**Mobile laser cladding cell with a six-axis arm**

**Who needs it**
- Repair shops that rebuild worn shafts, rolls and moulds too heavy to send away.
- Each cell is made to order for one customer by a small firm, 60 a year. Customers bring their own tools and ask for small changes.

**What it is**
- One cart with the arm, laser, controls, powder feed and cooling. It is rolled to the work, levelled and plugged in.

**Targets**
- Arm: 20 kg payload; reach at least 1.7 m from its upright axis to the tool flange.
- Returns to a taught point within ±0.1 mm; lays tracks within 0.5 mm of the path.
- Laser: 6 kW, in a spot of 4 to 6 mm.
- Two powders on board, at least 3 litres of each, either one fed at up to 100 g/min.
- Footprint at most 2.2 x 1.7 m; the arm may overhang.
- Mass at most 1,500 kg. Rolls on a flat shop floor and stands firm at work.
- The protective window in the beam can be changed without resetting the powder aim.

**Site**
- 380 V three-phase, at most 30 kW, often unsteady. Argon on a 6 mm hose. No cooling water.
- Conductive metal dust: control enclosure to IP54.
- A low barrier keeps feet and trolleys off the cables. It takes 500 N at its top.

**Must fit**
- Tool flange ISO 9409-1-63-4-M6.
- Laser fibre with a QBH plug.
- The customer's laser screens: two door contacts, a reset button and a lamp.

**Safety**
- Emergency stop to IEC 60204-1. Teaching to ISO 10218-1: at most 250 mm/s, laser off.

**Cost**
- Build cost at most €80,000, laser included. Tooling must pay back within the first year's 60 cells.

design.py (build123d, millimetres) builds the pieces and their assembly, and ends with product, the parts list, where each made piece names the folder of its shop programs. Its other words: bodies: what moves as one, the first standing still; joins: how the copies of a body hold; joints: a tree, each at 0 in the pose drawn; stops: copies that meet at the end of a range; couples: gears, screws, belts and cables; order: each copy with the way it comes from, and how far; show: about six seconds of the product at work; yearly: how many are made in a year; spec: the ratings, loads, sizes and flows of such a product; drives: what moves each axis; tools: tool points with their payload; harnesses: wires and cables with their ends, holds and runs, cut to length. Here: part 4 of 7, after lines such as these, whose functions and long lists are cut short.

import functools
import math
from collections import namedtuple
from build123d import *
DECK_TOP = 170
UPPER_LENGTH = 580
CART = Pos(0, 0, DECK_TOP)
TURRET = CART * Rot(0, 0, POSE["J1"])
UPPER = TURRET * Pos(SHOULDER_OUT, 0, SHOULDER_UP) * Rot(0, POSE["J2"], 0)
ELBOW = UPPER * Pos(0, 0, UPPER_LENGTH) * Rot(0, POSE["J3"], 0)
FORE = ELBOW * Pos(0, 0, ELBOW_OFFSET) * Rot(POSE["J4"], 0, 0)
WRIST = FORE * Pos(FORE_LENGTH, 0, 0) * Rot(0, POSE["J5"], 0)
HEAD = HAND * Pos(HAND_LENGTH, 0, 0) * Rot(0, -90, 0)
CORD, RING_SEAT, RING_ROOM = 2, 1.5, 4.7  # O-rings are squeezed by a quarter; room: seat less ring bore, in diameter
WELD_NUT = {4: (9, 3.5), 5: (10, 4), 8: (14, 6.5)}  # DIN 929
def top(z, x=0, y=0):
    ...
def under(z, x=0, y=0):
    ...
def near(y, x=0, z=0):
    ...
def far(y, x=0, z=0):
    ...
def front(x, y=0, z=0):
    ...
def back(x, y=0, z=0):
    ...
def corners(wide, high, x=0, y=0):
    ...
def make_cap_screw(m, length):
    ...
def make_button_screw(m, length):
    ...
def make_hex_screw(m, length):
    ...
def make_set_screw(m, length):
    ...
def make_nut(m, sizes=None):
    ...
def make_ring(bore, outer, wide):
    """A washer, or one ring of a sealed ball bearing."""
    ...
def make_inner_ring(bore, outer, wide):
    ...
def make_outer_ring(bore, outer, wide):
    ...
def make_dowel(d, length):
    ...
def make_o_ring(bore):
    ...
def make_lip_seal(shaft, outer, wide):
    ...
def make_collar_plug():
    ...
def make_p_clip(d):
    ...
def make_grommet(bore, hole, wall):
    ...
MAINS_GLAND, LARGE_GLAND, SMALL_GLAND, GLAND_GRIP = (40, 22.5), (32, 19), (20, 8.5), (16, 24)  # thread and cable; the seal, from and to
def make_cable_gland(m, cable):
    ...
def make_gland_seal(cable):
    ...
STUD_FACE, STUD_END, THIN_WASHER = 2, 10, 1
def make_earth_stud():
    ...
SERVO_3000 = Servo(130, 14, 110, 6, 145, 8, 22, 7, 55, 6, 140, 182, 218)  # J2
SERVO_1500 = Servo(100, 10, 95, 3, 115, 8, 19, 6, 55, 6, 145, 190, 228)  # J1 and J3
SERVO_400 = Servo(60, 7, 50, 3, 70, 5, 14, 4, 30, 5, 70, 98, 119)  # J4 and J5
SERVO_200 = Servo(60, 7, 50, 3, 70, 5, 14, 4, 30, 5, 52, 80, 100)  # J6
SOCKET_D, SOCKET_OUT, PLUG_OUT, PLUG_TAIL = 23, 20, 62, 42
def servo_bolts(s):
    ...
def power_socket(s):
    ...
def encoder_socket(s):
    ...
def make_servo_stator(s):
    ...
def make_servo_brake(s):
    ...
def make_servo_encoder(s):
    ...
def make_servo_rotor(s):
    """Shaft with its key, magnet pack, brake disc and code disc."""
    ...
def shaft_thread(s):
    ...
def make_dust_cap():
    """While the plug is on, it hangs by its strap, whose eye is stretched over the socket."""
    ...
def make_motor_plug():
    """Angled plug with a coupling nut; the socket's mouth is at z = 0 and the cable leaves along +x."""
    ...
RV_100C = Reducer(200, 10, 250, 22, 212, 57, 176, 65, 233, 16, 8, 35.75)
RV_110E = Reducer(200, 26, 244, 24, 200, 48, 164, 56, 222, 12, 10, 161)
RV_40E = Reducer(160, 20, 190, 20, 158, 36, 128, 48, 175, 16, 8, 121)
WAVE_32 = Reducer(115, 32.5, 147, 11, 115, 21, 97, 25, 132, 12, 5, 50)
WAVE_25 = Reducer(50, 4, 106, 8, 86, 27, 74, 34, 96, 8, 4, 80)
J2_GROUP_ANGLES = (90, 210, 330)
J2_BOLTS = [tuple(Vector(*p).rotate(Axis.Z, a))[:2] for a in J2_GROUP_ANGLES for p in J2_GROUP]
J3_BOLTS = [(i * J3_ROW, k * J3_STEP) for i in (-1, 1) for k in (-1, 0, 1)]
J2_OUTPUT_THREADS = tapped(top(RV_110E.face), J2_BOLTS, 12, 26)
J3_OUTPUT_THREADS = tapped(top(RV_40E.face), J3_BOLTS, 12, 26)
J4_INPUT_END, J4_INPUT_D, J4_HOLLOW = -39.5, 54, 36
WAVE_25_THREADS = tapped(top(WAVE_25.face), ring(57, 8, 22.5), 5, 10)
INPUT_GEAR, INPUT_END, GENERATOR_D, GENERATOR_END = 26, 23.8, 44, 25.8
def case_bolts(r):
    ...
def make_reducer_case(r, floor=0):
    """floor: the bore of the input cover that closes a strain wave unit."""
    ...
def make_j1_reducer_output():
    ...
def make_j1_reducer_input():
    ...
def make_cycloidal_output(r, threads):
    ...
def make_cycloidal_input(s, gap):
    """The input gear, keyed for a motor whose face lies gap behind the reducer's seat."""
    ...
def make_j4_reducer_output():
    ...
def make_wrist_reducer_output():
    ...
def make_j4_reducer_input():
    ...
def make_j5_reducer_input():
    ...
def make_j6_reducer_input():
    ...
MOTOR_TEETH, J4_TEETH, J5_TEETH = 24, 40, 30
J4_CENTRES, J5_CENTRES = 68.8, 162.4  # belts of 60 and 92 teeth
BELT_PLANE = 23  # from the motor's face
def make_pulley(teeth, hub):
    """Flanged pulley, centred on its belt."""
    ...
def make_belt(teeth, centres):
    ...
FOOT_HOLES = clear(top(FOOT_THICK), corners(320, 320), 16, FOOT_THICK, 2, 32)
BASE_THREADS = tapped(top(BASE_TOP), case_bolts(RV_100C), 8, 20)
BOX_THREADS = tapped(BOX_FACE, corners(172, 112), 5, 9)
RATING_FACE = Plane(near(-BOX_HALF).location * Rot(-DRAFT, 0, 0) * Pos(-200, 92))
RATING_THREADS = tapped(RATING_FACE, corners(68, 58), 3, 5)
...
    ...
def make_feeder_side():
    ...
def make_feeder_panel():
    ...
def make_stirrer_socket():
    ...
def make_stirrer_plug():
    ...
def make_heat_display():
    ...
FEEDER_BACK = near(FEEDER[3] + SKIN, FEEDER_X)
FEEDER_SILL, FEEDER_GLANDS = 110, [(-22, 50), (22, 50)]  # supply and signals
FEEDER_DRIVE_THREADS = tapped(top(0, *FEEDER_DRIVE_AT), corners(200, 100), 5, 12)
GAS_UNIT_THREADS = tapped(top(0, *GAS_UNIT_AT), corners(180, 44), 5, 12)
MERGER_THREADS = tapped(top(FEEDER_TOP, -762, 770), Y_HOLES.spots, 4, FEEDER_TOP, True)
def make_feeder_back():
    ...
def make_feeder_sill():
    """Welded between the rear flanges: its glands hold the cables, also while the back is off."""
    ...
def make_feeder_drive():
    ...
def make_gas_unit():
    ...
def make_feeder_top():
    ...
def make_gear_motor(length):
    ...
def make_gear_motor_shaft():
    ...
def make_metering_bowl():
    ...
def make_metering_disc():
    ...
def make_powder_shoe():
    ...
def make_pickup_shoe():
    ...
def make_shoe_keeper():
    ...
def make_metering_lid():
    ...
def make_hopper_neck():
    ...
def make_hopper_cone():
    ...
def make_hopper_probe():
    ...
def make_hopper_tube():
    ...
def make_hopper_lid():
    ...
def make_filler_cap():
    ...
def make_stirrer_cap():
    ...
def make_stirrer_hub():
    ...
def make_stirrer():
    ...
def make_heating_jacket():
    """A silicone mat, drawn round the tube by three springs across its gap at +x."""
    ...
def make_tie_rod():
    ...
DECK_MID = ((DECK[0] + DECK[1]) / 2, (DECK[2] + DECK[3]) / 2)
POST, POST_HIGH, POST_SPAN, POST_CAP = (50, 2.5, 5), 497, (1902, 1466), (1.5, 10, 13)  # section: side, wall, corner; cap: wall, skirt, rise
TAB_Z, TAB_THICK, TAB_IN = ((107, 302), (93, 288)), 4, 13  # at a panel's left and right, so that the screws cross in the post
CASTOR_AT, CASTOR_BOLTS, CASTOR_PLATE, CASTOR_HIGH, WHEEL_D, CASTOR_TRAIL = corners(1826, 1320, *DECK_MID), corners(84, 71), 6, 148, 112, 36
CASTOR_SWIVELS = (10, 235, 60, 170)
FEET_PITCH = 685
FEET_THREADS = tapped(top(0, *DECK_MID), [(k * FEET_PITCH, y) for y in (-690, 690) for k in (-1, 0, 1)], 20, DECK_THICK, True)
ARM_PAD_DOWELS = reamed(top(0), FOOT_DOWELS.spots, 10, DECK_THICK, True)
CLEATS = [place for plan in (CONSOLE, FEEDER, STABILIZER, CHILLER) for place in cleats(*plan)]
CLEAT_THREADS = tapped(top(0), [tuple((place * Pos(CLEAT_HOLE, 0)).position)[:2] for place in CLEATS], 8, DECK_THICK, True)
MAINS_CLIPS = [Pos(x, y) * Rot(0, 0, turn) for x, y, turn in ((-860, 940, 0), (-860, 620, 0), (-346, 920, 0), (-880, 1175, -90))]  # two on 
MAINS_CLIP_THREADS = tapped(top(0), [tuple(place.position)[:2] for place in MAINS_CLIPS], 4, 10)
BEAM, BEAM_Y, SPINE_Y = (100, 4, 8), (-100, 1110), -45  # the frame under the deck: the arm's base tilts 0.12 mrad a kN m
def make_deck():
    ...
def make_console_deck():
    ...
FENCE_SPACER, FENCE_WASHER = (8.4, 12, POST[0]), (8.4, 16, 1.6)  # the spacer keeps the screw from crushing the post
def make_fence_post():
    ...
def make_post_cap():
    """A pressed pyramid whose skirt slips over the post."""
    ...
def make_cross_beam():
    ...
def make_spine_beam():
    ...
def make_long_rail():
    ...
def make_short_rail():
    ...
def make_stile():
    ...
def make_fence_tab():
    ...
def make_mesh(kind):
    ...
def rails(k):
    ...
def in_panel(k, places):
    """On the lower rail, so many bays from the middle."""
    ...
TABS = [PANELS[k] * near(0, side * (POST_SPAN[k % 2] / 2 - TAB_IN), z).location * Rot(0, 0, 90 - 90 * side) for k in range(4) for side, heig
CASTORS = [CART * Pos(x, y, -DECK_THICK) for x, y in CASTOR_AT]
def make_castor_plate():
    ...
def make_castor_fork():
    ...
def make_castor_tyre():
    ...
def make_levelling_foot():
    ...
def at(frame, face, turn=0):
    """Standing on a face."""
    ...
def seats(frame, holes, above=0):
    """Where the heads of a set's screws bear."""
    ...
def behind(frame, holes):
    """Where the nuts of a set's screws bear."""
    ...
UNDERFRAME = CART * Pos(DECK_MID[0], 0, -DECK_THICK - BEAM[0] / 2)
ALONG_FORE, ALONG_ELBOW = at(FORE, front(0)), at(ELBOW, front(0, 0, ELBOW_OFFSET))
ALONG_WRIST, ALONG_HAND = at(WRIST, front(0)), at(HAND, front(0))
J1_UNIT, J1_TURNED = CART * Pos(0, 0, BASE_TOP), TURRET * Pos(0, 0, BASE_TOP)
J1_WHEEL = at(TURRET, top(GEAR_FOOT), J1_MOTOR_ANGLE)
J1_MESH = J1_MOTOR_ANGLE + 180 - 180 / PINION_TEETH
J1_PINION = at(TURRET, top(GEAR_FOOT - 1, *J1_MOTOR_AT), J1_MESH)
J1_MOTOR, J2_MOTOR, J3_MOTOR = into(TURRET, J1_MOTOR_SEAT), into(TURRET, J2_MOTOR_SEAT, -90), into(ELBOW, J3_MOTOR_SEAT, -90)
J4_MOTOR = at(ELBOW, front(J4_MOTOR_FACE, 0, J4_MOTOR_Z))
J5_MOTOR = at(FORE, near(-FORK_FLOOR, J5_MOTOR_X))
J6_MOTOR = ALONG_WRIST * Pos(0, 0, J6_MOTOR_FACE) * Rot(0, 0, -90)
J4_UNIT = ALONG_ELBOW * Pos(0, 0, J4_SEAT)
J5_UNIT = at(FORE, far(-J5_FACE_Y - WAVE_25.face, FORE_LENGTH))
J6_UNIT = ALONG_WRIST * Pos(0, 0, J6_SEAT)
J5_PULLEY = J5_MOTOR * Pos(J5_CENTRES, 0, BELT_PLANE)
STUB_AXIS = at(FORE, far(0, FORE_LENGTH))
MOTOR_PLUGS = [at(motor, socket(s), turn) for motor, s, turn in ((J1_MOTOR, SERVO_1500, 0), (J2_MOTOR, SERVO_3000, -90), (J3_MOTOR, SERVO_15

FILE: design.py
STOP_PADS = [at(TURRET, J2_SEAT) * place for place in STOP_PLACES]
SLEEVE_CLAMPS = [UPPER * Pos(0, MOUTH_Y, z) for z in CLAMP_AT]
TURRET_GLAND, ELBOW_GLAND = at(TURRET, GLAND_THREADS.face), at(ELBOW, SIDE_GLAND, 180)
MIRRORS = [at(HEAD, face) for face in MIRROR_FACES]
HOLDER, HEAD_CLIP = at(HEAD, HOLDER_FACE), at(HEAD, HEAD_CLIP_THREAD.face)
HEAD_FITTINGS = [place for mirror_ in MIRRORS for place in seats(mirror_, WATER_PORTS)] + [at(at(HEAD, NOZZLE_FACE), port.face) for port in NOZZLE_PORTS + JACKET_PORTS]
FEEDER_FITTINGS = [place for meter in METERS for port in (POWDER_PORT, GAS_PORT) for place in seats(meter, port)]
FEEDER_FITTINGS += [place for meter, hopper in zip(METERS, HOPPERS) for place in seats(meter, BALANCE_PORT) + seats(hopper, HEAD_SPACE_PORT)]
Y_BLOCKS = [at(HEAD, SPLITTER_THREADS.face), at(CART * Pos(0, 0, FEEDER_HIGH), MERGER_THREADS.face)]
Y_FITTINGS = [at(block, port.face) for block in Y_BLOCKS for port in Y_PORTS]
PROBES = [at(hopper, PROBE_PORT.face.offset(THIN_WASHER)) for hopper in HOPPERS]
FIBRE_SOCKET = at(HEAD, BARREL_TOP_THREADS.face)
BOOM_EYES = [BOOM * ROD_TOP * Plane((-ROD_D / 2, -EYE_THICK / 2, s), (0, 0, -1), (0, 1, 0)).location for s in EYE_AT] + [BOOM * MAST_EYE]
SWITCHES = [at(CART, DESK) * Pos(*spot) for spot in SWITCH_AT] + [at(CART, FEEDER_CONTROLS) * Pos(*spot) for spot in FEEDER_SWITCH_AT]
LABELLED = [place * Pos(0, 0, LEGEND_THICK) for place in SWITCHES[:4]]
SCREEN = at(CART, DESK) * Pos(*SCREEN_AT)
LOCK = at(CART, CONSOLE_FRONT) * Pos(*LOCK_AT) * Rot(0, 0, -90)
DOOR_LUGS = [at(CART, top(DOORWAY[2], *PIVOT_AT)), at(CART, under(DOORWAY[3], *PIVOT_AT), 180)]
CONSOLE_BACK = at(CART, near(CONSOLE[3], CONSOLE_X))
OUTLETS = [at(CONSOLE_BACK, under(0, *spot)) for spot in REAR_OUTLETS]
HATCH = at(CONSOLE_BACK, HATCH_HOLES.face.offset(HATCH_GASKET[2]))
FILTERS = [at(HATCH, top(SKIN, *spot)) for spot in FILTER_AT]
FEEDER_OUTLETS = [at(CART, far(FEEDER[3], FEEDER_X + x, z)) for x, z in FEEDER_GLANDS]
STIRRER_SOCKET = at(CART, near(FEEDER[2], *FEEDER_SOCKETS[2]), 100)
EARTH_POINTS = [  # each wire leaves along x
    ("Console side-1", at(CART, front(CONSOLE[0] + SKIN, 0, 320), 90)), ("Console deck-1", at(CART, top(0, -1560, -60))), ("Console side-2", at(CART, back(CONSOLE[1] - SKIN, -10, 280), -90)),
    ("Console door-1", at(CART, far(CONSOLE[2] + SKIN, -1090, 280), 90)), ("Feeder side-1", at(CART, front(FEEDER[0] + SKIN, 770, 780), -90)),
    ("Connector plate-1", at(PANEL, top(PANEL_THICK, -83, 0), 180)), ("Deck-1", at(CART, top(0, -280, 210), -90))]
ON_RAIL, RAIL_ENDS = {}, []
for height, (edge, row) in zip(RAIL_Z, RAIL_ROWS):
    RAIL_ENDS.append(at(CART, GEAR_FACE) * Pos(edge - RAIL_END[0] / 2 - 0.2, height))
    for copy in row:
        width = RAIL_UNITS[copy[:-2]][0]
        ON_RAIL[copy] = at(CART, GEAR_FACE) * Pos(edge + width / 2, height)
        edge += width + 0.2
    RAIL_ENDS.append(at(CART, GEAR_FACE) * Pos(edge + RAIL_END[0] / 2, height))
MAIN_SWITCH, UPPER_SHELF = at(CONSOLE_BACK, MAIN_SWITCH_HOLES.face), CART * Pos(0, 0, SHELF_Z[1])
TURRET_CLIPS = [place * Rot(0, 0, 90) for place in seats(TURRET, TURRET_CLIP_THREADS)]
ROOF_CLIPS = seats(CART, ROOF_CLIP_HOLES)
FORK_CLIP = at(FORE, FORK_CLIP_THREAD.face.offset(FORK_SPACER[2]), -45)
WRIST_AXIS = at(WRIST, far(0), WRIST_CLIP_ANGLE)
WRIST_CLIP = at(WRIST_AXIS, WRIST_CLIP_THREAD.face)

if __name__ == "__main__":
    cap, button = make_cap_screw, make_button_screw
    plug, stop_pad, lip_seal, grease_plug = make_motor_plug(), make_stop_pad(), make_lip_seal(*INPUT_SEAL), make_set_screw(10, 8)
    weld_nut = {m: make_nut(m, sizes) for m, sizes in WELD_NUT.items()}
    stile, tab, cleat, fitting, wrist_cover = make_stile(), make_fence_tab(), make_cleat(), make_hose_fitting(), make_wrist_cover()
    assembly = Compound(children=[
        CART * make_deck(),  # Deck-1
        CART * make_console_deck(),  # Console deck-1
        *[at(UNDERFRAME, far(BEAM_Y[0], k * FEET_PITCH)) * make_cross_beam() for k in (-1, 0, 1)],  # Cross beam
        *[at(UNDERFRAME, front(k * FEET_PITCH + BEAM[0] / 2, SPINE_Y)) * make_spine_beam() for k in (-1, 0)],  # Spine beam
        *[at(CART, top(0, *spot), 90 * k) * make_fence_post() for k, spot in enumerate(corners(*POST_SPAN, *DECK_MID))],  # Fence post
        *[CART * Pos(*spot, POST_HIGH) * make_post_cap() for spot in corners(*POST_SPAN, *DECK_MID)],  # Post cap
        *[place * make_long_rail() for k in (0, 2) for place in rails(k)],  # Long rail
        *[place * make_short_rail() for k in (1, 3) for place in rails(k)],  # Short rail
        *[place * stile for k in range(4) for place in in_panel(k, (-1, 0, 1))],  # Stile
        *[place * make_mesh(0) for k in (0, 2) for place in in_panel(k, (-0.5, 0.5))],  # Long mesh
        *[place * make_mesh(1) for k in (1, 3) for place in in_panel(k, (-0.5, 0.5))],  # Short mesh
        *[place * tab for place in TABS],  # Fence tab
        *[place * Pos(0, 0, TAB_THICK) * cap(8, 65) for place in TABS],  # Fence screw
        *[at(place, under(0)) * make_ring(*FENCE_SPACER) for place in TABS],  # Fence spacer
        *[at(place, under(-POST[0])) * make_ring(*FENCE_WASHER) for place in TABS],  # Fence washer
        *[at(place, under(-POST[0] - FENCE_WASHER[2])) * make_nut(8) for place in TABS],  # Fence nut
        *[place * make_castor_plate() for place in CASTORS],  # Castor plate
        *[place * Rot(0, 0, turn) * make_castor_fork() for place, turn in zip(CASTORS, CASTOR_SWIVELS)],  # Castor fork
        *[place * Rot(0, 0, turn) * make_castor_tyre() for place, turn in zip(CASTORS, CASTOR_SWIVELS)],  # Castor tyre
        *[at(place, under(-CASTOR_PLATE, *spot)) * make_hex_screw(8, 20) for place in CASTORS for spot in CASTOR_BOLTS],  # Castor screw
        *[place * make_levelling_foot() for place in seats(CART, FEET_THREADS, -DECK_TOP)],  # Levelling foot
        *[place * make_nut(20) for place in seats(CART, FEET_THREADS)],  # Foot nut

        CART * make_base(),  # Base-1
        *[place * make_dowel(10, 40) for place in seats(CART, ARM_PAD_DOWELS, -16)],  # Base dowel
        *[place * cap(16, 45) for place in seats(CART, FOOT_HOLES)],  # Base screw
        at(CART, RATING_FACE) * make_rating_plate(),  # Rating plate-1
        *[place * button(3, 5) for place in seats(CART, RATING_THREADS, 1)],  # Rating plate screw
        PANEL * make_connector_plate(),  # Connector plate-1
        at(PANEL, front(TONGUE_X), 180) * make_cable_tongue(),  # Cable tongue-1
        *[place * cap(5, 10) for place in seats(CART, BOX_THREADS, PANEL_THICK)],  # Connector plate screw
        INLETS[0] * make_arm_socket(INLET_SIZES[0]),  # Arm socket-1
        INLETS[1] * make_arm_socket(INLET_SIZES[1]),  # Signal socket-1
        INLETS[0] * make_arm_hood(INLET_SIZES[0]),  # Arm hood-1
        INLETS[1] * make_arm_hood(INLET_SIZES[1]),  # Signal hood-1
        *[place * cap(4, 8) for place in seats(PANEL, INLET_THREADS, INLET_FLANGE)],  # Arm socket screw
        *[BOARD * Pos(*spot) * make_standoff() for spot in BOARD_HOLES],  # Standoff
        BOARD * make_battery_board(),  # Battery board-1
        *[BOARD * Pos(*spot, BOARD_THICK) * cap(3, 6) for spot in BOARD_HOLES],  # Board screw
        at(CART, BATTERY_WAY.face) * make_grommet(6, BATTERY_WAY.d, BATTERY_WAY.depth),  # Battery grommet-1
        at(CART, BATTERY_FACE) * make_battery_cover(),  # Battery cover-1
        at(CART, BATTERY_FACE) * make_battery_gasket(),  # Battery gasket-1
        *[place * cap(4, 12) for place in seats(CART, BATTERY_COVER_THREADS, BATTERY_TAB)],  # Battery cover screw

        J1_UNIT * make_reducer_case(RV_100C),  # J1 reducer case-1
        J1_TURNED * make_j1_reducer_output(),  # J1 reducer output-1
        J1_TURNED * Rot(0, 0, J1_MOTOR_ANGLE) * make_j1_reducer_input(),  # J1 reducer input-1
        *[place * cap(8, 40) for place in seats(CART, BASE_THREADS, RV_100C.thick)],  # J1 case screw
        TURRET * make_cable_tube(),  # Cable tube-1
        *[place * cap(5, 16) for place in seats(TURRET, CABLE_TUBE_HOLES)],  # Cable tube screw
        TURRET * Pos(0, 0, sum(TUBE_GROOVE[1:]) / 2) * make_o_ring(TUBE_GROOVE[0]),  # Cable tube O-ring-1
        TURRET * Pos(0, 0, TUBE_TOP) * make_cable_bush(),  # Cable bush-1
        TURRET * make_turret_plate(),  # Turret plate-1
        *[place * cap(12, 30) for place in seats(TURRET, TURRET_PLATE_HOLES)],  # J1 output screw
        J1_WHEEL * make_centre_wheel(),  # Centre wheel-1
        *[place * cap(6, 25) for place in seats(J1_WHEEL, WHEEL_HOLES)],  # Centre wheel screw
        J1_WHEEL * Pos(0, 0, WHEEL_SHOULDER) * make_inner_ring(*WHEEL_BEARING),  # J1 bearing inner ring-1
        J1_WHEEL * Pos(0, 0, WHEEL_SHOULDER) * make_outer_ring(*WHEEL_BEARING),  # J1 bearing outer ring-1
        TURRET * make_turret(),  # Turret-1
        *[place * cap(10, 80) for place in seats(TURRET, TURRET_HOLES)],  # Turret screw
        at(TURRET, STOP_FACE) * make_stop_pin(),  # Stop pin-1
        at(TURRET, STOP_FACE.offset(STOP_GRIP)) * cap(16, 70),  # Stop pin screw-1
        J1_MOTOR * make_servo_stator(SERVO_1500),  # J1 motor stator-1
        J1_MOTOR * make_servo_brake(SERVO_1500),  # J1 motor brake-1
        J1_MOTOR * make_servo_encoder(SERVO_1500),  # J1 motor encoder-1
        J1_MOTOR * Rot(0, 0, -J1_MESH) * make_servo_rotor(SERVO_1500),  # J1 motor rotor-1
        J1_PINION * make_j1_pinion(),  # J1 pinion-1
        at(J1_PINION, under(PINION_RECESS)) * make_pinion_washer(),  # Pinion washer-1
        at(J1_PINION, under(PINION_RECESS - WASHER_PLATE)) * cap(6, 35),  # Pinion screw-1
        *[place * cap(8, 25) for place in seats(TURRET, J1_MOTOR_THREADS, SERVO_1500.flange)],  # J1 motor screw
        *[place * grease_plug for frame, ports in ((TURRET, TURRET_GREASE_PORTS), (ELBOW, J3_GREASE_PORTS)) for port in ports for place in seats(frame, port, -0.5)],  # Grease plug
        *[place * plug for place in MOTOR_PLUGS],  # Motor plug
        *[place * make_dust_cap() for place in MOTOR_PLUGS[:2]],  # Dust cap
        TURRET_GLAND * make_turret_gland(),  # Turret gland-1
        *[place * button(5, 12) for place in seats(TURRET, GLAND_THREADS, GLAND_PLATE)],  # Turret gland screw
        *[place * make_p_clip(TURRET_BUNDLE) for place in TURRET_CLIPS],  # Turret clip
        *[place * Pos(0, 0, 1.5) * button(4, 8) for place in TURRET_CLIPS],  # Turret clip screw

        at(TURRET, J2_SEAT) * make_reducer_case(RV_110E),  # J2 reducer case-1
        at(UPPER, near(J2_SEAT_Y)) * make_cycloidal_output(RV_110E, J2_OUTPUT_THREADS),  # J2 reducer output-1
        J2_MOTOR * Pos(0, 0, J2_MOTOR_Y - J2_SEAT_Y) * make_cycloidal_input(SERVO_3000, J2_MOTOR_Y - J2_SEAT_Y),  # J2 reducer input-1
        at(TURRET, J2_SEAT.offset(INPUT_END)) * cap(6, 45),  # J2 input screw-1
        *[place * cap(10, 45) for place in seats(TURRET, J2_CASE_THREADS, RV_110E.thick)],  # J2 case screw
        J2_MOTOR * Pos(0, 0, seal_depth(SERVO_3000) - INPUT_SEAL[2]) * lip_seal,  # Input seal-1
        J2_MOTOR * make_servo_stator(SERVO_3000),  # J2 motor stator-1
        J2_MOTOR * make_servo_brake(SERVO_3000),  # J2 motor brake-1
        J2_MOTOR * make_servo_encoder(SERVO_3000),  # J2 motor encoder-1
        J2_MOTOR * make_servo_rotor(SERVO_3000),  # J2 motor rotor-1
        *[place * cap(8, 30) for place in seats(TURRET, J2_MOTOR_THREADS, SERVO_3000.flange)],  # J2 motor screw
        *[place * stop_pad for place in STOP_PADS],  # Stop pad
        *[place * cap(6, 20) for frame in STOP_PADS for place in seats(frame, PAD_THREADS, PAD_FLOOR)],  # Stop pad screw
        *[place * make_stop_block() for place in STOP_PADS],  # Stop block
        *[place * make_dowel(8, 24) for place in seats(TURRET, STOP_DOWELS, -12)],  # Stop dowel
        *[place * cap(10, 55) for frame in STOP_PADS for place in seats(frame, STOP_BLOCK_HOLES)],  # Stop block screw
        UPPER * make_upper_arm(),  # Upper arm-1
        *[at(UPPER, near(ARM_FLOOR), angle) * make_shoulder_washer_plate() for angle in J2_GROUP_ANGLES],  # Shoulder washer plate
        *[at(UPPER, near(ARM_FLOOR - WASHER_PLATE, *spot)) * cap(12, 45) for spot in J2_BOLTS],  # J2 output screw
        *[at(UPPER, near(ARM_FLOOR, 0, UPPER_LENGTH), angle) * make_elbow_washer_plate() for angle in (0, 180)],  # Elbow washer plate
        *[at(UPPER, near(ARM_FLOOR - WASHER_PLATE, x, UPPER_LENGTH + z)) * cap(12, 45) for x, z in J3_BOLTS],  # J3 output screw
        *[place * make_sleeve_clamp() for place in SLEEVE_CLAMPS],  # Sleeve clamp
        *[place * button(5, 20) for place in seats(UPPER, CLAMP_HOLES)[::2]],  # Sleeve clamp screw
        *[place * button(5, 40) for place in seats(UPPER, CLAMP_HOLES)[1::2]],  # Sleeve pinch screw

        ELBOW * make_elbow_housing(),  # Elbow housing-1
        at(ELBOW, J3_SEAT) * make_reducer_case(RV_40E),  # J3 reducer case-1
        at(UPPER, near(J3_SEAT_Y, 0, UPPER_LENGTH)) * make_cycloidal_output(RV_40E, J3_OUTPUT_THREADS),  # J3 reducer output-1
        J3_MOTOR * Pos(0, 0, J3_MOTOR_Y - J3_SEAT_Y) * make_cycloidal_input(SERVO_1500, J3_MOTOR_Y - J3_SEAT_Y),  # J3 reducer input-1
        at(ELBOW, J3_SEAT.offset(INPUT_END)) * cap(6, 45),  # J3 input screw-1
        *[place * cap(8, 35) for place in seats(ELBOW, J3_CASE_THREADS, RV_40E.thick)],  # J3 case screw
        J3_MOTOR * Pos(0, 0, seal_depth(SERVO_1500) - INPUT_SEAL[2]) * lip_seal,  # Input seal-2
        J3_MOTOR * make_servo_stator(SERVO_1500),  # J3 motor stator-1
        J3_MOTOR * make_servo_brake(SERVO_1500),  # J3 motor brake-1
        J3_MOTOR * make_servo_encoder(SERVO_1500),  # J3 motor encoder-1
        J3_MOTOR * make_servo_rotor(SERVO_1500),  # J3 motor rotor-1
        *[place * cap(8, 25) for place in seats(ELBOW, J3_MOTOR_THREADS, SERVO_1500.flange)],  # J3 motor screw
        at(ELBOW, J3_LEAD_HOLE.face) * make_grommet(J3_LEADS, J3_LEAD_HOLE.d, ELBOW_WALL),  # Elbow grommet-1
        at(ELBOW, AIR_PORT.face) * make_collar_plug(),  # Air port plug-1
        ELBOW_GLAND * make_elbow_gland(),  # Elbow gland-1
        *[place * button(4, 10) for place in seats(ELBOW, SIDE_GLAND_THREADS, GLAND_PLATE)],  # Elbow gland screw
        at(ELBOW, REAR_FACE) * make_rear_cover(),  # Rear cover-1
        *[place * cap(5, 10) for place in seats(ELBOW, REAR_THREADS, 4)],  # Rear cover screw

        ALONG_ELBOW * make_collar(),  # Collar-1
        J4_UNIT * make_reducer_case(WAVE_32, J4_INPUT_D + 0.2),  # J4 reducer case-1
        ALONG_FORE * Pos(0, 0, J4_SEAT) * make_j4_reducer_output(),  # J4 reducer output-1
        J4_UNIT * make_j4_reducer_input(),  # J4 reducer input-1
        *[J4_UNIT * Pos(*spot, WAVE_32.thick) * cap(5, 40) for spot in case_bolts(WAVE_32)],  # J4 case screw
        ALONG_ELBOW * make_j4_pulley(),  # J4 pulley-1
        *[place * cap(4, 30) for place in seats(ALONG_ELBOW, J4_PULLEY_HOLES)],  # J4 pulley screw
        J4_MOTOR * make_servo_stator(SERVO_400),  # J4 motor stator-1
        J4_MOTOR * make_servo_brake(SERVO_400),  # J4 motor brake-1
        J4_MOTOR * make_servo_encoder(SERVO_400),  # J4 motor encoder-1
        J4_MOTOR * make_servo_rotor(SERVO_400),  # J4 motor rotor-1
        J4_MOTOR * make_j4_motor_plate(),  # J4 motor plate-1
        *[at(J4_MOTOR, under(-SERVO_400.flange, *spot)) * cap(5, 12) for spot in servo_bolts(SERVO_400)],  # J4 motor screw
        *[at(J4_MOTOR, under(0, *spot)) * cap(6, 20) for spot in J4_PLATE_SPOTS],  # J4 plate screw
        *[motor * Pos(0, 0, BELT_PLANE) * make_pulley(MOTOR_TEETH, True) for motor in (J4_MOTOR, J5_MOTOR)],  # Motor pulley
        *[at(motor, back(-SERVO_400.shaft / 2 - 6, 0, BELT_PLANE - 11)) * make_set_screw(4, 6) for motor in (J4_MOTOR, J5_MOTOR)],  # Pulley set screw
        J4_MOTOR * Pos(0, 0, BELT_PLANE) * Rot(0, 0, -90) * make_belt(J4_TEETH, J4_CENTRES),  # J4 belt-1
        ALONG_FORE * make_j4_output_flange(),  # J4 output flange-1
        *[place * cap(5, 20) for place in seats(ALONG_FORE, J4_FLANGE_HOLES)],  # J4 output screw
        ALONG_FORE * make_j4_liner(),  # J4 liner-1
        *[place * button(4, 10) for place in seats(ALONG_FORE, LINER_HOLES)],  # Liner screw
        at(ALONG_ELBOW, under(COLLAR_END)) * make_lip_seal(*J4_SEAL),  # J4 seal-1
        ALONG_FORE * make_forearm(),  # Forearm-1

        *[ALONG_FORE * Pos(*spot, FOREARM_NOTCHES[0].seat) * cap(6, 25) for spot in ROOT_BOLTS],  # Forearm screw
        ALONG_FORE * Pos(0, 0, GUIDE_FOOT) * make_cable_guide(),  # Cable guide-1
        ALONG_FORE * Pos(0, 0, GUIDE_FOOT + GUIDE_THICK - 0.5) * make_grommet(WRIST_BUNDLE, GUIDE_BORE, GUIDE_THICK - 0.5),  # Guide grommet-1

        FORE * make_wrist_fork(),  # Wrist fork-1
        *[at(ALONG_FORE, under(FOREARM_NOTCHES[1].seat, *spot)) * cap(5, 20) for spot in TIP_BOLTS],  # Fork screw
        J5_UNIT * make_reducer_case(WAVE_25, 24.2),  # J5 reducer case-1
        at(WRIST, far(-J5_FACE_Y - WAVE_25.face)) * make_wrist_reducer_output(),  # J5 reducer output-1
        J5_UNIT * make_j5_reducer_input(),  # J5 reducer input-1
        *[place * cap(4, 16) for place in seats(FORE, J5_CASE_THREADS, WAVE_25.thick)],  # J5 case screw
        J5_MOTOR * make_servo_stator(SERVO_400),  # J5 motor stator-1
        J5_MOTOR * make_servo_brake(SERVO_400),  # J5 motor brake-1
        J5_MOTOR * make_servo_encoder(SERVO_400),  # J5 motor encoder-1
        J5_MOTOR * make_servo_rotor(SERVO_400),  # J5 motor rotor-1
        J5_MOTOR * make_j5_motor_plate(),  # J5 motor plate-1
        *[at(J5_MOTOR, under(-SERVO_400.flange, *spot)) * cap(5, 12) for spot in servo_bolts(SERVO_400)],  # J5 motor screw
        *[place * cap(5, 16) for place in seats(FORE, J5_PLATE_THREADS, MOTOR_PLATE)],  # J5 plate screw
        J5_PULLEY * make_pulley(J5_TEETH, False),  # J5 pulley-1
        at(J5_PULLEY, back(-SERVO_400.shaft / 2 - 6)) * make_set_screw(4, 6),  # Pulley set screw-3
        J5_MOTOR * Pos(0, 0, BELT_PLANE) * make_belt(J5_TEETH, J5_CENTRES),  # J5 belt-1
        STUB_AXIS * make_bearing_stub(),  # Bearing stub-1
        *[place * button(4, 12) for place in seats(STUB_AXIS, STUB_HOLES)],  # Stub screw
        at(STUB_AXIS, under(WRIST_HALF)) * make_inner_ring(*STUB_BEARING),  # J5 bearing inner ring-1
        at(STUB_AXIS, under(WRIST_HALF)) * make_outer_ring(*STUB_BEARING),  # J5 bearing outer ring-1
        FORK_CLIP * make_p_clip(J6_BUNDLE),  # Fork clip-1
        at(FORE, FORK_CLIP_THREAD.face) * make_ring(*FORK_SPACER),  # Fork clip spacer-1
        FORK_CLIP * Pos(0, 0, 1.5) * button(4, 16),  # Fork clip screw-1
        *[at(FORE, threads.face) * wrist_cover for threads in COVER_THREADS],  # Wrist cover
        *[place * cap(3, 10) for threads in COVER_THREADS for place in seats(FORE, threads, COVER_LIP)],  # Wrist cover screw

        WRIST * make_wrist_body(),  # Wrist body-1
        WRIST_AXIS * make_j5_liner(),  # J5 liner-1
        WRIST_CLIP * make_p_clip(J6_BUNDLE),  # Wrist clip-1
        WRIST_CLIP * Pos(0, 0, 1.5) * button(4, 8),  # Wrist clip screw-1
        *[at(WRIST, far(J5_OUTPUT_HOLES.depth - J5_FACE_Y, *spot)) * cap(5, 16) for spot in WAVE_25_THREADS.spots],  # J5 output screw
        ALONG_WRIST * make_j6_motor_flange(),  # J6 motor flange-1
        *[place * cap(5, 16) for place in seats(ALONG_WRIST, MOTOR_FLANGE_HOLES)],  # J6 flange screw
        J6_MOTOR * make_servo_stator(SERVO_200),  # J6 motor stator-1
        J6_MOTOR * make_servo_brake(SERVO_200),  # J6 motor brake-1
        J6_MOTOR * make_servo_encoder(SERVO_200),  # J6 motor encoder-1
        J6_MOTOR * make_servo_rotor(SERVO_200),  # J6 motor rotor-1
        *[at(J6_MOTOR, under(-SERVO_200.flange, *spot)) * cap(5, 14) for spot in servo_bolts(SERVO_200)],  # J6 motor screw
        J6_UNIT * make_reducer_case(WAVE_25, GENERATOR_D + 0.2),  # J6 reducer case-1
        ALONG_HAND * Pos(0, 0, J6_SEAT) * make_wrist_reducer_output(),  # J6 reducer output-1
        J6_UNIT * Rot(0, 0, -90) * make_j6_reducer_input(),  # J6 reducer input-1
        J6_UNIT * Pos(0, 0, GENERATOR_END) * cap(5, 16),  # J6 input screw-1
        *[place * cap(4, 16) for place in seats(ALONG_WRIST, J6_CASE_THREADS, WAVE_25.thick)],  # J6 case screw
        ALONG_HAND * make_tool_flange(),  # Tool flange-1
        *[place * cap(5, 20) for place in seats(ALONG_HAND, TOOL_FLANGE_HOLES)],  # J6 output screw

        *[place * make_dowel(6, 14) for place in seats(ALONG_HAND, TOOL_DOWEL, -7)],  # Tool dowel
        HEAD * make_tool_post(),  # Tool post-1
        *[place * cap(6, 25) for place in seats(ALONG_HAND, TOOL_THREADS, POST_FLANGE)],  # Tool post screw
        HEAD * make_offset_plate(),  # Offset plate-1
        HEAD * make_head_plate(),  # Head plate-1
        HEAD * make_gusset(),  # Gusset-1
        *[place * make_dowel(6, 14) for holes in BRACKET_DOWELS for place in seats(HEAD, holes, -7)],  # Bracket dowel
        *[place * cap(6, 20) for threads in (HEAD_PLATE_THREADS, POST_THREADS, FIBRE_BLOCK_MOUNT, BARREL_MOUNT) for place in seats(HEAD, sunk(threads))],  # Bracket screw
        *[place * cap(5, 16) for threads in (GUSSET_TOP_THREADS, GUSSET_END_THREADS) for place in seats(HEAD, sunk(threads))],  # Gusset screw
        HEAD * make_fibre_block(),  # Fibre block-1
        *[place * cap(5, 70) for place in seats(HEAD, FIBRE_BLOCK_HOLES)],  # Fibre block screw
        HEAD * make_beam_barrel(),  # Beam barrel-1
        HEAD * make_mirror_block(),  # Mirror block-1
        *[place * cap(5, 70) for place in seats(HEAD, BLOCK_HOLES)],  # Mirror block screw
        MIRRORS[0] * make_mirror(COLLIMATOR),  # Collimating mirror-1
        MIRRORS[1] * make_mirror(FOCUS),  # Focusing mirror-1
        *[place * cap(4, 20) for mirror_ in MIRRORS for place in seats(mirror_, MIRROR_HOLES)],  # Mirror screw
        *[place * make_dowel(*HEAD_DOWEL) for holes in (BLOCK_DOWELS, *MIRROR_DOWELS, SEAM_DOWELS) for place in seats(HEAD, holes, -HEAD_DOWEL[1] / 2)],  # Head dowel
        HOLDER * make_nozzle_holder(),  # Nozzle holder-1
        *[place * cap(4, 20) for place in seats(HOLDER, HOLDER_HOLES)],  # Holder screw
        HOLDER * make_glass_drawer(),  # Glass drawer-1
        at(HOLDER, DRAWER_THREAD.face) * cap(3, 16),  # Drawer screw-1
        HOLDER * Pos(0, 0, GLASS_SEAT[1] - COVER_GLASS[1]) * make_cover_glass(),  # Cover glass-1
        HOLDER * Pos(0, 0, -SEAL_SQUEEZE) * make_glass_seal(),  # Glass seal-1
        *[HOLDER * Pos(0, 0, HOLDER_THICK + k * SHIM_THICK) * make_nozzle_shim() for k in range(SHIMS)],  # Nozzle shim
        at(HEAD, NOZZLE_FACE) * make_nozzle(),  # Nozzle-1
        at(HEAD, NOZZLE_FACE) * make_jacket_lid(),  # Jacket lid-1
        *[place * make_ring(*NOZZLE_WASHER) for place in seats(HOLDER, NOZZLE_THREADS, SHIMS * SHIM_THICK + NOZZLE_FLANGE)],  # Nozzle washer
        *[place * cap(4, 30) for place in seats(HOLDER, NOZZLE_THREADS, SHIMS * SHIM_THICK + NOZZLE_FLANGE + NOZZLE_WASHER[2])],  # Nozzle screw
        *[at(HOLDER, threads.face.offset((CENTRING_D - BLOCK) / 2 + 12)) * make_set_screw(4, 12) for threads in CENTRING_THREADS],  # Centring screw
        HEAD_CLIP * make_p_clip(HOSE_BUNDLE),  # Hose clip-2
        HEAD_CLIP * Pos(0, 0, 1.5) * button(4, 8),  # Head clip screw-1
        *[place * fitting for place in HEAD_FITTINGS],  # Head fitting
        *[place * make_y_block() for place in Y_BLOCKS],  # Y block
        *[place * cap(4, 20) for block in Y_BLOCKS for place in seats(block, Y_HOLES)],  # Y block screw
        *[place * fitting for place in Y_FITTINGS],  # Y fitting
        FIBRE_SOCKET * make_fibre_socket(),  # Fibre socket-1
        FIBRE_SOCKET * make_bayonet_ring(),  # Bayonet ring-1
        FIBRE_SOCKET * make_fibre_plug(),  # Fibre plug-1
        *[place * cap(4, 16) for place in seats(HEAD, BARREL_TOP_THREADS, 8)],  # Fibre socket screw

        BOOM * make_boom_foot(),  # Boom foot-1
        BOOM * Pos(0, 0, BOOM_FOOT) * make_boom_mast(),  # Boom mast-1
        BOOM * make_boom_rod(),  # Boom rod-1
        *[place * make_boom_eye() for place in BOOM_EYES],  # Boom eye
        *[place * make_fibre_loop() for place in BOOM_EYES],  # Fibre loop
        BOOM * ROD_TOP * Pos(0, 0, BOOM_LABEL_AT) * make_boom_label(),  # Boom label-1
        *[place * cap(6, 20) for place in seats(ELBOW, BOOM_THREADS, BOOM_FOOT)],  # Boom screw

        *[CART * place * cleat for place in CLEATS],  # Cleat
        *[place * cap(8, 16) for place in seats(CART, CLEAT_THREADS, CLEAT_THICK)],  # Deck screw
        *[at(CART * place, front(CLEAT_THICK, 0, CLEAT_HOLE)) * cap(8, 16) for place in CLEATS[8:]],  # Cleat screw
        CART * make_console_shell(),  # Console shell-1
        *[at(CART, front(x)) * make_console_side() for x in (CONSOLE[0], CONSOLE[1] - SKIN)],  # Console side
        CONSOLE_BACK * make_console_back(),  # Console back-1
        *[CART * Pos(0, 0, z) * make_console_shelf() for z in SHELF_Z],  # Console shelf
        CART * make_console_door(),  # Console door-1
        at(CART, far(CONSOLE[2] + SKIN, CONSOLE_X + WINDOW_AT[0], WINDOW_AT[1])) * make_door_gasket(),  # Door gasket-1
        CART * make_door_frame(),  # Door frame-1
        *[at(CART, FRAME_WINDOW, turn) * make_door_collar() for turn in (0, 180)],  # Door collar
        *[place * make_door_lug() for place in DOOR_LUGS],  # Door lug
        *[place * make_door_pivot() for place in DOOR_LUGS],  # Door pivot
        DOOR_LUGS[0] * make_ring(PIVOT_D + 0.4, 16, DOOR_GAP - 0.1),  # Door washer-1
        at(CART, far(CONSOLE[2] + SKIN, CONSOLE_X + DOORWAY[0], 440)) * make_door_stop(),  # Door stop-1
        at(CART, CONSOLE_FRONT) * Pos(0, FLOOR_LABEL_Z) * make_floor_label(),  # Floor label-1
        LOCK * make_door_lock(),  # Door lock-1
        LOCK * make_lock_spindle(),  # Lock spindle-1
        at(LOCK, under(-SKIN)) * make_nut(22, (27, 5)),  # Lock nut-1
        LOCK * make_lock_cam(),  # Lock cam-1
        at(LOCK, LOCK_THREAD.face) * button(5, 8),  # Lock screw-1
        CART * Pos(0, 0, SHELF_Z[0]) * make_rack_unit(CONTROLLER_SIZE),  # Arm controller-1
        CART * Pos(0, 0, SHELF_Z[1]) * make_rack_unit(LASER_SIZE),  # Fibre laser-1
        *[place * cap(8, 16) for z in SHELF_Z for place in seats(CART * Pos(0, 0, z), RACK_HOLES, RACK_FOOT)],  # Rack screw
        *[place * weld_nut[8] for z in SHELF_Z for place in behind(CART * Pos(0, 0, z), RACK_HOLES)],  # Rack nut
        CART * make_gear_plate(),  # Gear plate-1
        at(CART, GEAR_BAR_FACE) * make_gear_bar(),  # Gear bar-1
        *[place * cap(5, 10) for place in seats(UPPER_SHELF, SHELF_LIP_HOLES, SKIN) + seats(at(CART, GEAR_BAR_FACE), GEAR_BAR_THREADS, SKIN)],  # Gear plate screw
        *[place * weld_nut[5] for place in behind(UPPER_SHELF, SHELF_LIP_HOLES)],  # Shelf nut
        *[at(CART, GEAR_FACE) * Pos(0, z) * make_din_rail() for z in RAIL_Z],  # DIN rail
        *[place * button(4, 8) for place in seats(CART, RAIL_HOLES, 1)],  # Rail screw
        *[place * make_nut(4) for place in behind(CART, RAIL_HOLES)],  # Rail nut
        at(CART, EARTH_HOLE.face.offset(1)) * cap(5, 10),  # Earth screw-1
        *[place * make_nut(5) for place in behind(CART, EARTH_HOLE)],  # Earth screw nut
        *[place * make_earth_stud() for _, place in EARTH_POINTS],  # Earth stud
        *[place * Pos(0, 0, STUD_FACE + THIN_WASHER) * make_nut(5) for _, place in EARTH_POINTS],  # Earth nut
        ON_RAIL["Breakers-1"] * make_rail_unit(RAIL_UNITS["Breakers"]),  # Breakers-1
        ON_RAIL["Terminals-1"] * make_rail_unit(RAIL_UNITS["Terminals"]),  # Terminals-1
        ON_RAIL["Stop terminals-1"] * make_rail_unit(RAIL_UNITS["Stop terminals"]),  # Stop terminals-1
        *[ON_RAIL[f"Contactor-{k}"] * make_rail_unit(RAIL_UNITS["Contactor"]) for k in (1, 2)],  # Contactor
        ON_RAIL["Power supply-1"] * make_rail_unit(RAIL_UNITS["Power supply"]),  # Power supply-1
        ON_RAIL["PLC-1"] * make_rail_unit(RAIL_UNITS["PLC"]),  # PLC-1
        ON_RAIL["Safety relay-1"] * make_rail_unit(RAIL_UNITS["Safety relay"]),  # Safety relay-1
        *[place * make_rail_unit(RAIL_END) for place in RAIL_ENDS],  # Rail end clamp
        MAIN_SWITCH * make_main_switch(),  # Main switch-1
        MAIN_SWITCH * make_main_switch_handle(),  # Main switch handle-1
        *[place * cap(4, 8) for place in seats(CONSOLE_BACK, MAIN_SWITCH_HOLES)],  # Main switch screw
        SCREEN * make_screen_case(),  # Screen case-1
        SCREEN * make_screen_glass(),  # Screen glass-1
        *[at(SCREEN, under(-SKIN, *spot)) * button(4, 6) for spot in SCREEN_SCREWS],  # Screen screw
        *[place * make_legend_plate() for place in SWITCHES[:4]],  # Legend plate
        *[place * make_switch_barrel() for place in (LABELLED[0], SWITCHES[5])],  # Selector barrel
        *[place * make_selector_knob() for place in (LABELLED[0], SWITCHES[5])],  # Selector knob
        *[place * make_switch_barrel() for place in LABELLED[1:]],  # Button barrel
        *[place * make_button_cap() for place in LABELLED[1:]],  # Button cap
        SWITCHES[6] * make_switch_barrel(),  # Feed stop barrel-1
        SWITCHES[6] * make_button_cap(),  # Feed stop cap-1
        SWITCHES[4] * make_switch_barrel(),  # Stop barrel-1
        SWITCHES[4] * make_stop_mushroom(),  # Stop mushroom-1
        *[place * make_contact_block() for place in SWITCHES],  # Contact block
        *[at(CART, ROOF) * Pos(*spot) * make_eye_bolt() for spot in LIFTING_EYES],  # Eye bolt
        *[at(at(CART, ROOF), under(-SKIN, 0, y)) * make_lifting_bar() for _, y in LIFTING_EYES[::2]],  # Lifting bar
        *[at(at(CART, ROOF), under(-SKIN - LIFTING_BAR[1], *spot)) * make_nut(12) for spot in LIFTING_EYES],  # Eye nut
        *[OUTLETS[k] * make_cable_gland(*MAINS_GLAND) for k in MAINS_GLANDS],  # Mains gland
        *[OUTLETS[k] * make_gland_seal(MAINS_GLAND[1]) for k in MAINS_GLANDS],  # Mains gland seal
        *[at(OUTLETS[k], under(-SKIN)) * make_nut(MAINS_GLAND[0], (50, 7)) for k in MAINS_GLANDS],  # Mains gland nut
        *[CART * place * make_p_clip(MAINS_GLAND[1]) for place in MAINS_CLIPS],  # Mains clip
        *[place * button(4, 10) for place in seats(CART, MAINS_CLIP_THREADS, 1.5)],  # Mains clip screw
        *[OUTLETS[k] * make_cable_gland(*LARGE_GLAND) for k in LARGE_GLANDS],  # Large gland
        *[OUTLETS[k] * make_gland_seal(LARGE_GLAND[1]) for k in LARGE_GLANDS],  # Large gland seal
        *[at(OUTLETS[k], under(-SKIN)) * make_nut(LARGE_GLAND[0], (41, 7)) for k in LARGE_GLANDS],  # Large gland nut
        *[OUTLETS[k] * make_cable_gland(*SMALL_GLAND) for k in SMALL_GLANDS],  # Small gland
        *[OUTLETS[k] * make_gland_seal(SMALL_GLAND[1]) for k in SMALL_GLANDS],  # Small gland seal
        *[at(OUTLETS[k], under(-SKIN)) * make_nut(SMALL_GLAND[0], (26, 6)) for k in SMALL_GLANDS],  # Small gland nut
        *[OUTLETS[k] * make_grommet(19, HOSE_HOLE, SKIN) for k in HOSE_OUTLETS],  # Hose grommet
        at(CONSOLE_BACK, under(0, *FIBRE_OUTLET)) * make_grommet(10, FIBRE_HOLE, SKIN),  # Fibre grommet-1
        ROOF_CLIPS[0] * make_p_clip(10),  # Fibre clip-1
        ROOF_CLIPS[1] * make_p_clip(HOSE_BUNDLE),  # Hose clip-1
        *[place * Pos(0, 0, 1.5) * button(4, 8) for place in ROOF_CLIPS],  # Roof clip screw
        *[place * weld_nut[4] for place in behind(CART, ROOF_CLIP_HOLES)],  # Roof nut
        HATCH * make_console_hatch(),  # Console hatch-1
        HATCH * make_hatch_gasket(),  # Hatch gasket-1
        FILTERS[0] * make_filter(FAN_DEEP),  # Filter fan-1
        FILTERS[1] * make_filter(12),  # Outlet filter-1
        *[place * button(4, 10) for place in seats(CONSOLE_BACK, HATCH_HOLES, HATCH_GASKET[2] + SKIN)],  # Hatch screw
        *[place * weld_nut[4] for place in behind(CONSOLE_BACK, HATCH_HOLES)],  # Hatch nut

        CART * make_stabilizer(),  # Stabilizer-1
        *[at(CART, METER_PANEL) * Pos(x, 33) * make_meter() for x in (-49, 49)],  # Stabilizer meter
        *[at(CART, METER_PANEL) * Pos(x, 33) * make_meter_dial() for x in (-49, 49)],  # Stabilizer dial
        at(CART, METER_PANEL) * Pos(-45, -37) * make_lamp(),  # Amber lamp-1
        at(CART, METER_PANEL) * Pos(0, -37) * make_lamp(),  # Green lamp-1
        at(CART, METER_PANEL) * Pos(45, -37) * make_lamp(),  # Red lamp-1
        PENDANT * make_pendant(),  # Pendant-1
        PENDANT * make_pendant_trim(),  # Pendant trim-1
        PENDANT * make_pendant_screen(),  # Pendant screen-1
        at(PENDANT, PENDANT_OUTLET) * make_pendant_boot(),  # Pendant boot-1
        CART * make_chiller(),  # Chiller-1
        at(CART, CHILLER_TOP) * make_fan_guard(),  # Chiller fan guard-1
        at(CART, near(CHILLER[2], -140, 502)) * make_meter(88, 54),  # Chiller display-1

        CART * make_feeder_front(),  # Feeder front-1
        CART * make_feeder_side(),  # Feeder side-1
        CART * make_feeder_panel(),  # Feeder panel-1
        at(CART, HEAT_DISPLAY) * make_heat_display(),  # Heat display-1
        at(CART, FEEDER_BACK) * make_feeder_back(),  # Feeder back-1
        at(CART, FEEDER_BACK.offset(SKIN)) * make_feeder_sill(),  # Feeder sill-1
        *[place * make_cable_gland(*SMALL_GLAND) for place in FEEDER_OUTLETS],  # Feeder gland
        *[place * make_gland_seal(SMALL_GLAND[1]) for place in FEEDER_OUTLETS],  # Feeder gland seal
        *[at(place, under(-SKIN)) * make_nut(SMALL_GLAND[0], (26, 6)) for place in FEEDER_OUTLETS],  # Feeder gland nut
        *[place * button(4, 8) for side in FEEDER_SIDES for place in seats(side, FEEDER_BACK_HOLES, SKIN)],  # Feeder back screw
        *[place * weld_nut[4] for side in FEEDER_SIDES for place in behind(side, FEEDER_BACK_HOLES)],  # Feeder nut
        CART * Pos(0, 0, FEEDER_HIGH) * make_feeder_drive(),  # Feeder drive-1
        *[place * button(5, 16) for place in seats(CART * Pos(0, 0, FEEDER_HIGH), FEEDER_DRIVE_THREADS, FEEDER_TOP)],  # Feeder drive screw
        CART * Pos(0, 0, FEEDER_HIGH) * make_gas_unit(),  # Gas unit-1
        *[place * button(5, 16) for place in seats(CART * Pos(0, 0, FEEDER_HIGH), GAS_UNIT_THREADS, FEEDER_TOP)],  # Gas unit screw
        *[at(CART, near(FEEDER[2], *spot)) * make_grommet(7, 16.2, SKIN) for spot in FEEDER_SOCKETS[:2]],  # Feeder grommet
        STIRRER_SOCKET * make_stirrer_socket(),  # Stirrer socket-1
        at(STIRRER_SOCKET, under(-SKIN)) * make_nut(STIRRER_SOCKET_D, (21, 3)),  # Stirrer socket nut-1
        STIRRER_SOCKET * make_stirrer_plug(),  # Stirrer plug-1
        CART * Pos(0, 0, FEEDER_HIGH) * make_feeder_top(),  # Feeder top-1
        *[place * make_metering_bowl() for place in METERS],  # Metering bowl
        *[place * cap(6, 16) for meter in METERS for place in seats(meter, BOWL_FOOT_THREADS, FEEDER_TOP)],  # Bowl screw

        *[place * make_gear_motor(GEAR_MOTOR[1]) for place in METERS],  # Disc motor
        *[place * Rot(0, 0, 90) * make_gear_motor_shaft() for place in METERS],  # Disc motor shaft
        *[place * make_ring(5.1, 9, THIN_WASHER) for meter in METERS for place in seats(meter, BOWL_HOLES)],  # Bowl sealing washer
        *[place * cap(5, 16) for meter in METERS for place in seats(meter, BOWL_HOLES, THIN_WASHER)],  # Disc motor screw
        *[place * Pos(0, 0, BOWL_FLOOR - DISC_SEAL[2]) * make_lip_seal(*DISC_SEAL) for place in METERS],  # Disc seal
        *[place * make_metering_disc() for place in METERS],  # Metering disc
        *[at(place, DISC_THREAD.face.offset(-2)) * make_set_screw(5, 8) for place in METERS],  # Disc set screw
        *[place * make_metering_lid() for place in METERS],  # Metering lid
        *[place * Pos(*SHOE_SEATS[0]) * make_powder_shoe() for place in METERS],  # Powder shoe
        *[place * Pos(*SHOE_SEATS[1]) * make_pickup_shoe() for place in METERS],  # Pickup shoe
        *[place * make_shoe_keeper() for place in METERS],  # Shoe keeper
        *[place * cap(3, 6) for meter in METERS for place in seats(meter, KEEPER_THREADS, KEEPER_THICK)],  # Keeper screw
        *[place * Pos(*spot, SHOE_TOP - (SHOE_CUSHION - CUSHION_ROOM) / 2) * make_ring(LID_INLET.d, SHOE_D, SHOE_CUSHION) for place in METERS for spot in SHOE_SEATS],  # Shoe cushion
        *[place * cap(5, 16) for meter in METERS for place in seats(meter, LID_HOLES)],  # Metering lid screw
        *[place * fitting for place in FEEDER_FITTINGS],  # Feeder fitting
        *[place * make_hopper_neck() for place in HOPPERS],  # Hopper neck
        *[place * make_ring(6.1, 10, THIN_WASHER) for meter in METERS for place in seats(meter, LID_NECK_HOLES)],  # Neck sealing washer
        *[place * cap(6, 20) for meter in METERS for place in seats(meter, LID_NECK_HOLES, THIN_WASHER)],  # Neck screw
        *[place * make_hopper_cone() for place in HOPPERS],  # Hopper cone
        *[at(place, PROBE_PORT.face) * make_ring(6.1, 10, THIN_WASHER) for place in HOPPERS],  # Probe sealing washer
        *[place * make_hopper_probe() for place in PROBES],  # Hopper probe
        *[CART * Pos(*spot, FEEDER_HIGH + FEEDER_TOP) * make_grommet(PROBE_LEAD, PROBE_HOLE, FEEDER_TOP) for spot in PROBE_OUTLETS],  # Probe grommet
        *[place * make_hopper_tube() for place in HOPPERS],  # Hopper tube
        *[place * Rot(0, 0, 255) * make_heating_jacket() for place in HOPPERS],  # Heating jacket
        *[place * make_hopper_lid() for place in HOPPERS],  # Hopper lid
        *[place * Pos(0, 0, BOWL_TOP - RING_SEAT / 2) * make_o_ring(BOWL_BORE) for place in METERS],  # Bowl O-ring
        *[place * Pos(0, 0, LID_TOP + RING_SEAT / 2) * make_o_ring(NECK_RING) for place in HOPPERS],  # Neck O-ring
        *[place * Pos(0, 0, NECK_TOP - RING_SEAT / 2) * make_o_ring(CONE_RING) for place in HOPPERS],  # Cone O-ring
        *[place * Pos(0, 0, CONE_TOP - 4 - RING_SEAT / 2) * make_o_ring(TUBE_RING) for place in HOPPERS],  # Lower tube O-ring
        *[place * Pos(0, 0, TUBE_END + 4 + RING_SEAT / 2) * make_o_ring(TUBE_RING) for place in HOPPERS],  # Upper tube O-ring
        *[place * Pos(0, 0, HOPPER_TOP - RING_SEAT / 2) * make_o_ring(CAP_RING) for place in HOPPERS],  # Cap O-ring
        *[place * Pos(*spot, LID_RIM + 7) * make_tie_rod() for place in HOPPERS for spot in TIE_RODS],  # Tie rod
        *[place * Pos(*spot, LID_RIM) * make_nut(6) for place in HOPPERS for spot in TIE_RODS],  # Tie rod nut
        HOPPERS[0] * Pos(0, 0, HOPPER_TOP) * make_filler_cap(),  # Filler cap-1
        HOPPERS[1] * Pos(0, 0, HOPPER_TOP) * make_stirrer_cap(),  # Stirrer cap-1
        STIRRER_MOTOR * make_gear_motor(STIRRER_MOTOR_LENGTH),  # Stirrer motor-1
        STIRRER_MOTOR * make_gear_motor_shaft(),  # Stirrer motor shaft-1
        STIRRER_MOTOR * Pos(0, 0, RING_SEAT / 2) * make_o_ring(GEAR_MOTOR[2]),  # Stirrer O-ring-1
        *[place * make_ring(5.1, 9, THIN_WASHER) for place in seats(STIRRER_MOTOR, GEAR_MOTOR_THREADS, STIRRER_CAP_HOLES.depth)],  # Stirrer sealing washer
        *[place * cap(5, 16) for place in seats(STIRRER_MOTOR, GEAR_MOTOR_THREADS, STIRRER_CAP_HOLES.depth + THIN_WASHER)],  # Stirrer motor screw
        STIRRER_MOTOR * make_stirrer_hub(),  # Stirrer hub-1
        STIRRER_MOTOR * make_stirrer(),  # Stirrer-1
        *[at(STIRRER_MOTOR, front(r + 8, *spot)) * make_set_screw(5, 8) for r, spot in zip((GEAR_MOTOR[3] / 2 - 1, STIRRER_WIRE / 2), STIRRER_HUB_THREADS.spots)],  # Stirrer set screw
    ])


# ---------------------------------------------------------------- pieces
def point(frame, x=0, y=0, z=0):
    return [round(v, 3) for v in (frame * Pos(x, y, z)).position]


def way(frame, x=0, y=0, z=0):
    return [round(v, 6) for v in (frame * Pos(x, y, z)).position - frame.position]


def threads(*sets):
    return [{"male": False, "d": h.d, "pitch": h.pitch, "from": point(h.face.location, u, v), "to": point(h.face.location, u, v, -h.depth)} for h in sets if h.kind == "tap" for u, v in h.spots]


def thread(male, d, pitch, z0, z1):
    return [{"male": male, "d": d, "pitch": pitch, "from": [0, 0, z0], "to": [0, 0, z1]}]


def made(material, finish, *sets, turned=()):
    return {"material": material, "finish": finish, "threads": threads(*sets) + list(turned)}


def bought(name, finish, grams, material="steel", threads=(), **more):
    return {"bought": name, "finish": finish, "grams": grams, "material": material, "threads": list(threads), **more}


def servo(axis, name, s, grams):
    sockets = [[{"male": True, "d": SOCKET_D, "pitch": 1, "from": point(face.location), "to": point(face.location, z=-9)}] * (s.frame > 60) for face in (power_socket(s), encoder_socket(s))]
    name = f"AC servo motor {name}, 400 V, 3000 rpm rated and 5000 at most, with shaft seal, 24 V spring brake and 17 bit multi-turn encoder"
    return {f"{axis} motor stator": bought(name, "black paint", 0.55 * grams, threads=sockets[0]), f"{axis} motor brake": bought(name, "black paint", 0.17 * grams),
            f"{axis} motor encoder": bought(name, "black paint", 0.05 * grams, "aluminium", sockets[1]), f"{axis} motor rotor": bought(name, "bright steel", 0.23 * grams, threads=threads(shaft_thread(s)))}


def reducer(axis, name, grams, output, shaft=(), finish="grey steel"):
    return {f"{axis} reducer case": bought(name, finish, grams[0]), f"{axis} reducer output": bought(name, "bright steel", grams[1], threads=threads(*output)),
            f"{axis} reducer input": bought(name, "bright steel", grams[2], threads=threads(*shaft))}


def unit(name, material, *parts):
    """The parts of one bought unit: name, finish, grams and threads."""
    return {part: bought(name, finish, grams, material, *more) for part, finish, grams, *more in parts}


RED, YELLOW, WHITE, BLACK, GREY = "#c8122c paint", "#d9a514 paint", "#d4d5d2 paint", "#1b1c1e paint", "#43474b paint"
S235, DC01, C45, CRMO = "mild steel S235", "steel DC01", "steel C45", "alloy steel 42CrMo4"
A356, AL, POM, HARD_ANODISED = "aluminium A356", "aluminium 6061-T6", "acetal (POM)", "#55534f anodised aluminium"
MADE = {
    "Base": made("cast iron", BLACK, BASE_THREADS, BOX_THREADS, RATING_THREADS, STANDOFF_THREADS, BATTERY_COVER_THREADS),
    "Rating plate": made("aluminium 5052-H32", "dark grey anodised aluminium"),
    "Connector plate": made(S235, BLACK, INLET_THREADS),
    "Battery cover": made("PA12", "black plastic"),
    "Cable tongue": made(S235, BLACK),
    "Battery board": made("FR4", "green"),
    "Cable tube": made(AL, "aluminium"),
    "Turret plate": made(C45, RED, TURRET_PLATE_THREADS),
    "Centre wheel": made(CRMO, "steel"),
    "J1 pinion": made(CRMO, "steel"),
    "Pinion washer": made(S235, "blackened steel"),
    "Turret": made("ductile iron", RED, J1_MOTOR_THREADS, J2_CASE_THREADS, J2_MOTOR_THREADS, STOP_BLOCK_THREADS, GLAND_THREADS, STOP_THREAD, TURRET_CLIP_THREADS, *TURRET_GREASE_PORTS),
    "Stop pin": made(C45, "#8a7c48 steel"),
    "Stop block": made(C45, RED, PAD_THREADS),
    "Turret gland": made("PA12", "black plastic"),
    "Upper arm": made("ductile iron", RED, LAND_THREADS),
    "Shoulder washer plate": made(C45, "blackened steel"),
    "Elbow washer plate": made(C45, "blackened steel"),
    "Sleeve clamp": made(POM, "black plastic", *CLAMP_THREADS),
    "Elbow housing": made(A356, RED, J3_CASE_THREADS, J3_MOTOR_THREADS, NOSE_THREADS, REAR_THREADS, BOOM_THREADS, SIDE_GLAND_THREADS, J4_PLATE_THREADS, AIR_PORT, LUG_THREADS, *J3_GREASE_PORTS),
    "Elbow gland": made("PA12", "#35373a plastic"),
    "Rear cover": made("PA12", "#1e2024 plastic"),
    "Collar": made(AL, BLACK),
    "J4 pulley": made(AL, "aluminium"),
    "J4 motor plate": made(S235, "zinc steel", MOTOR_PLATE_THREADS),
    "J4 output flange": made(C45, "blackened steel", J4_FLANGE_THREADS, LINER_THREADS),
    "J4 liner": made(POM, "white plastic"),
    "Forearm": made(A356, RED),
    "Cable guide": made(POM, "black plastic"),
    "Wrist fork": made(A356, RED, FORK_NECK_THREADS, J5_CASE_THREADS, J5_PLATE_THREADS, STUB_THREADS, FORK_CLIP_THREAD, FORK_PAD_THREADS, *COVER_THREADS),
    "J5 motor plate": made(S235, "zinc steel", MOTOR_PLATE_THREADS),
    "Bearing stub": made(AL, "aluminium"),
    "Wrist cover": made("PA12", "#26292e plastic"),
    "Wrist body": made(A356, RED, WRIST_NOSE_THREADS),
    "J6 motor flange": made(AL, BLACK, J6_MOTOR_THREADS, J6_CASE_THREADS),
    "Tool flange": made(CRMO, "blackened steel", TOOL_THREADS),
    "Tool post": made(AL, "aluminium", POST_THREADS),
    "Offset plate": made(AL, "aluminium"),
    "Head plate": made(AL, "aluminium", HEAD_PLATE_THREADS),
    "Gusset": made(AL, "aluminium", GUSSET_TOP_THREADS, GUSSET_END_THREADS),
    "Fibre block": made(AL, "aluminium", FIBRE_BLOCK_MOUNT, BARREL_TOP_THREADS, HEAD_CLIP_THREAD),
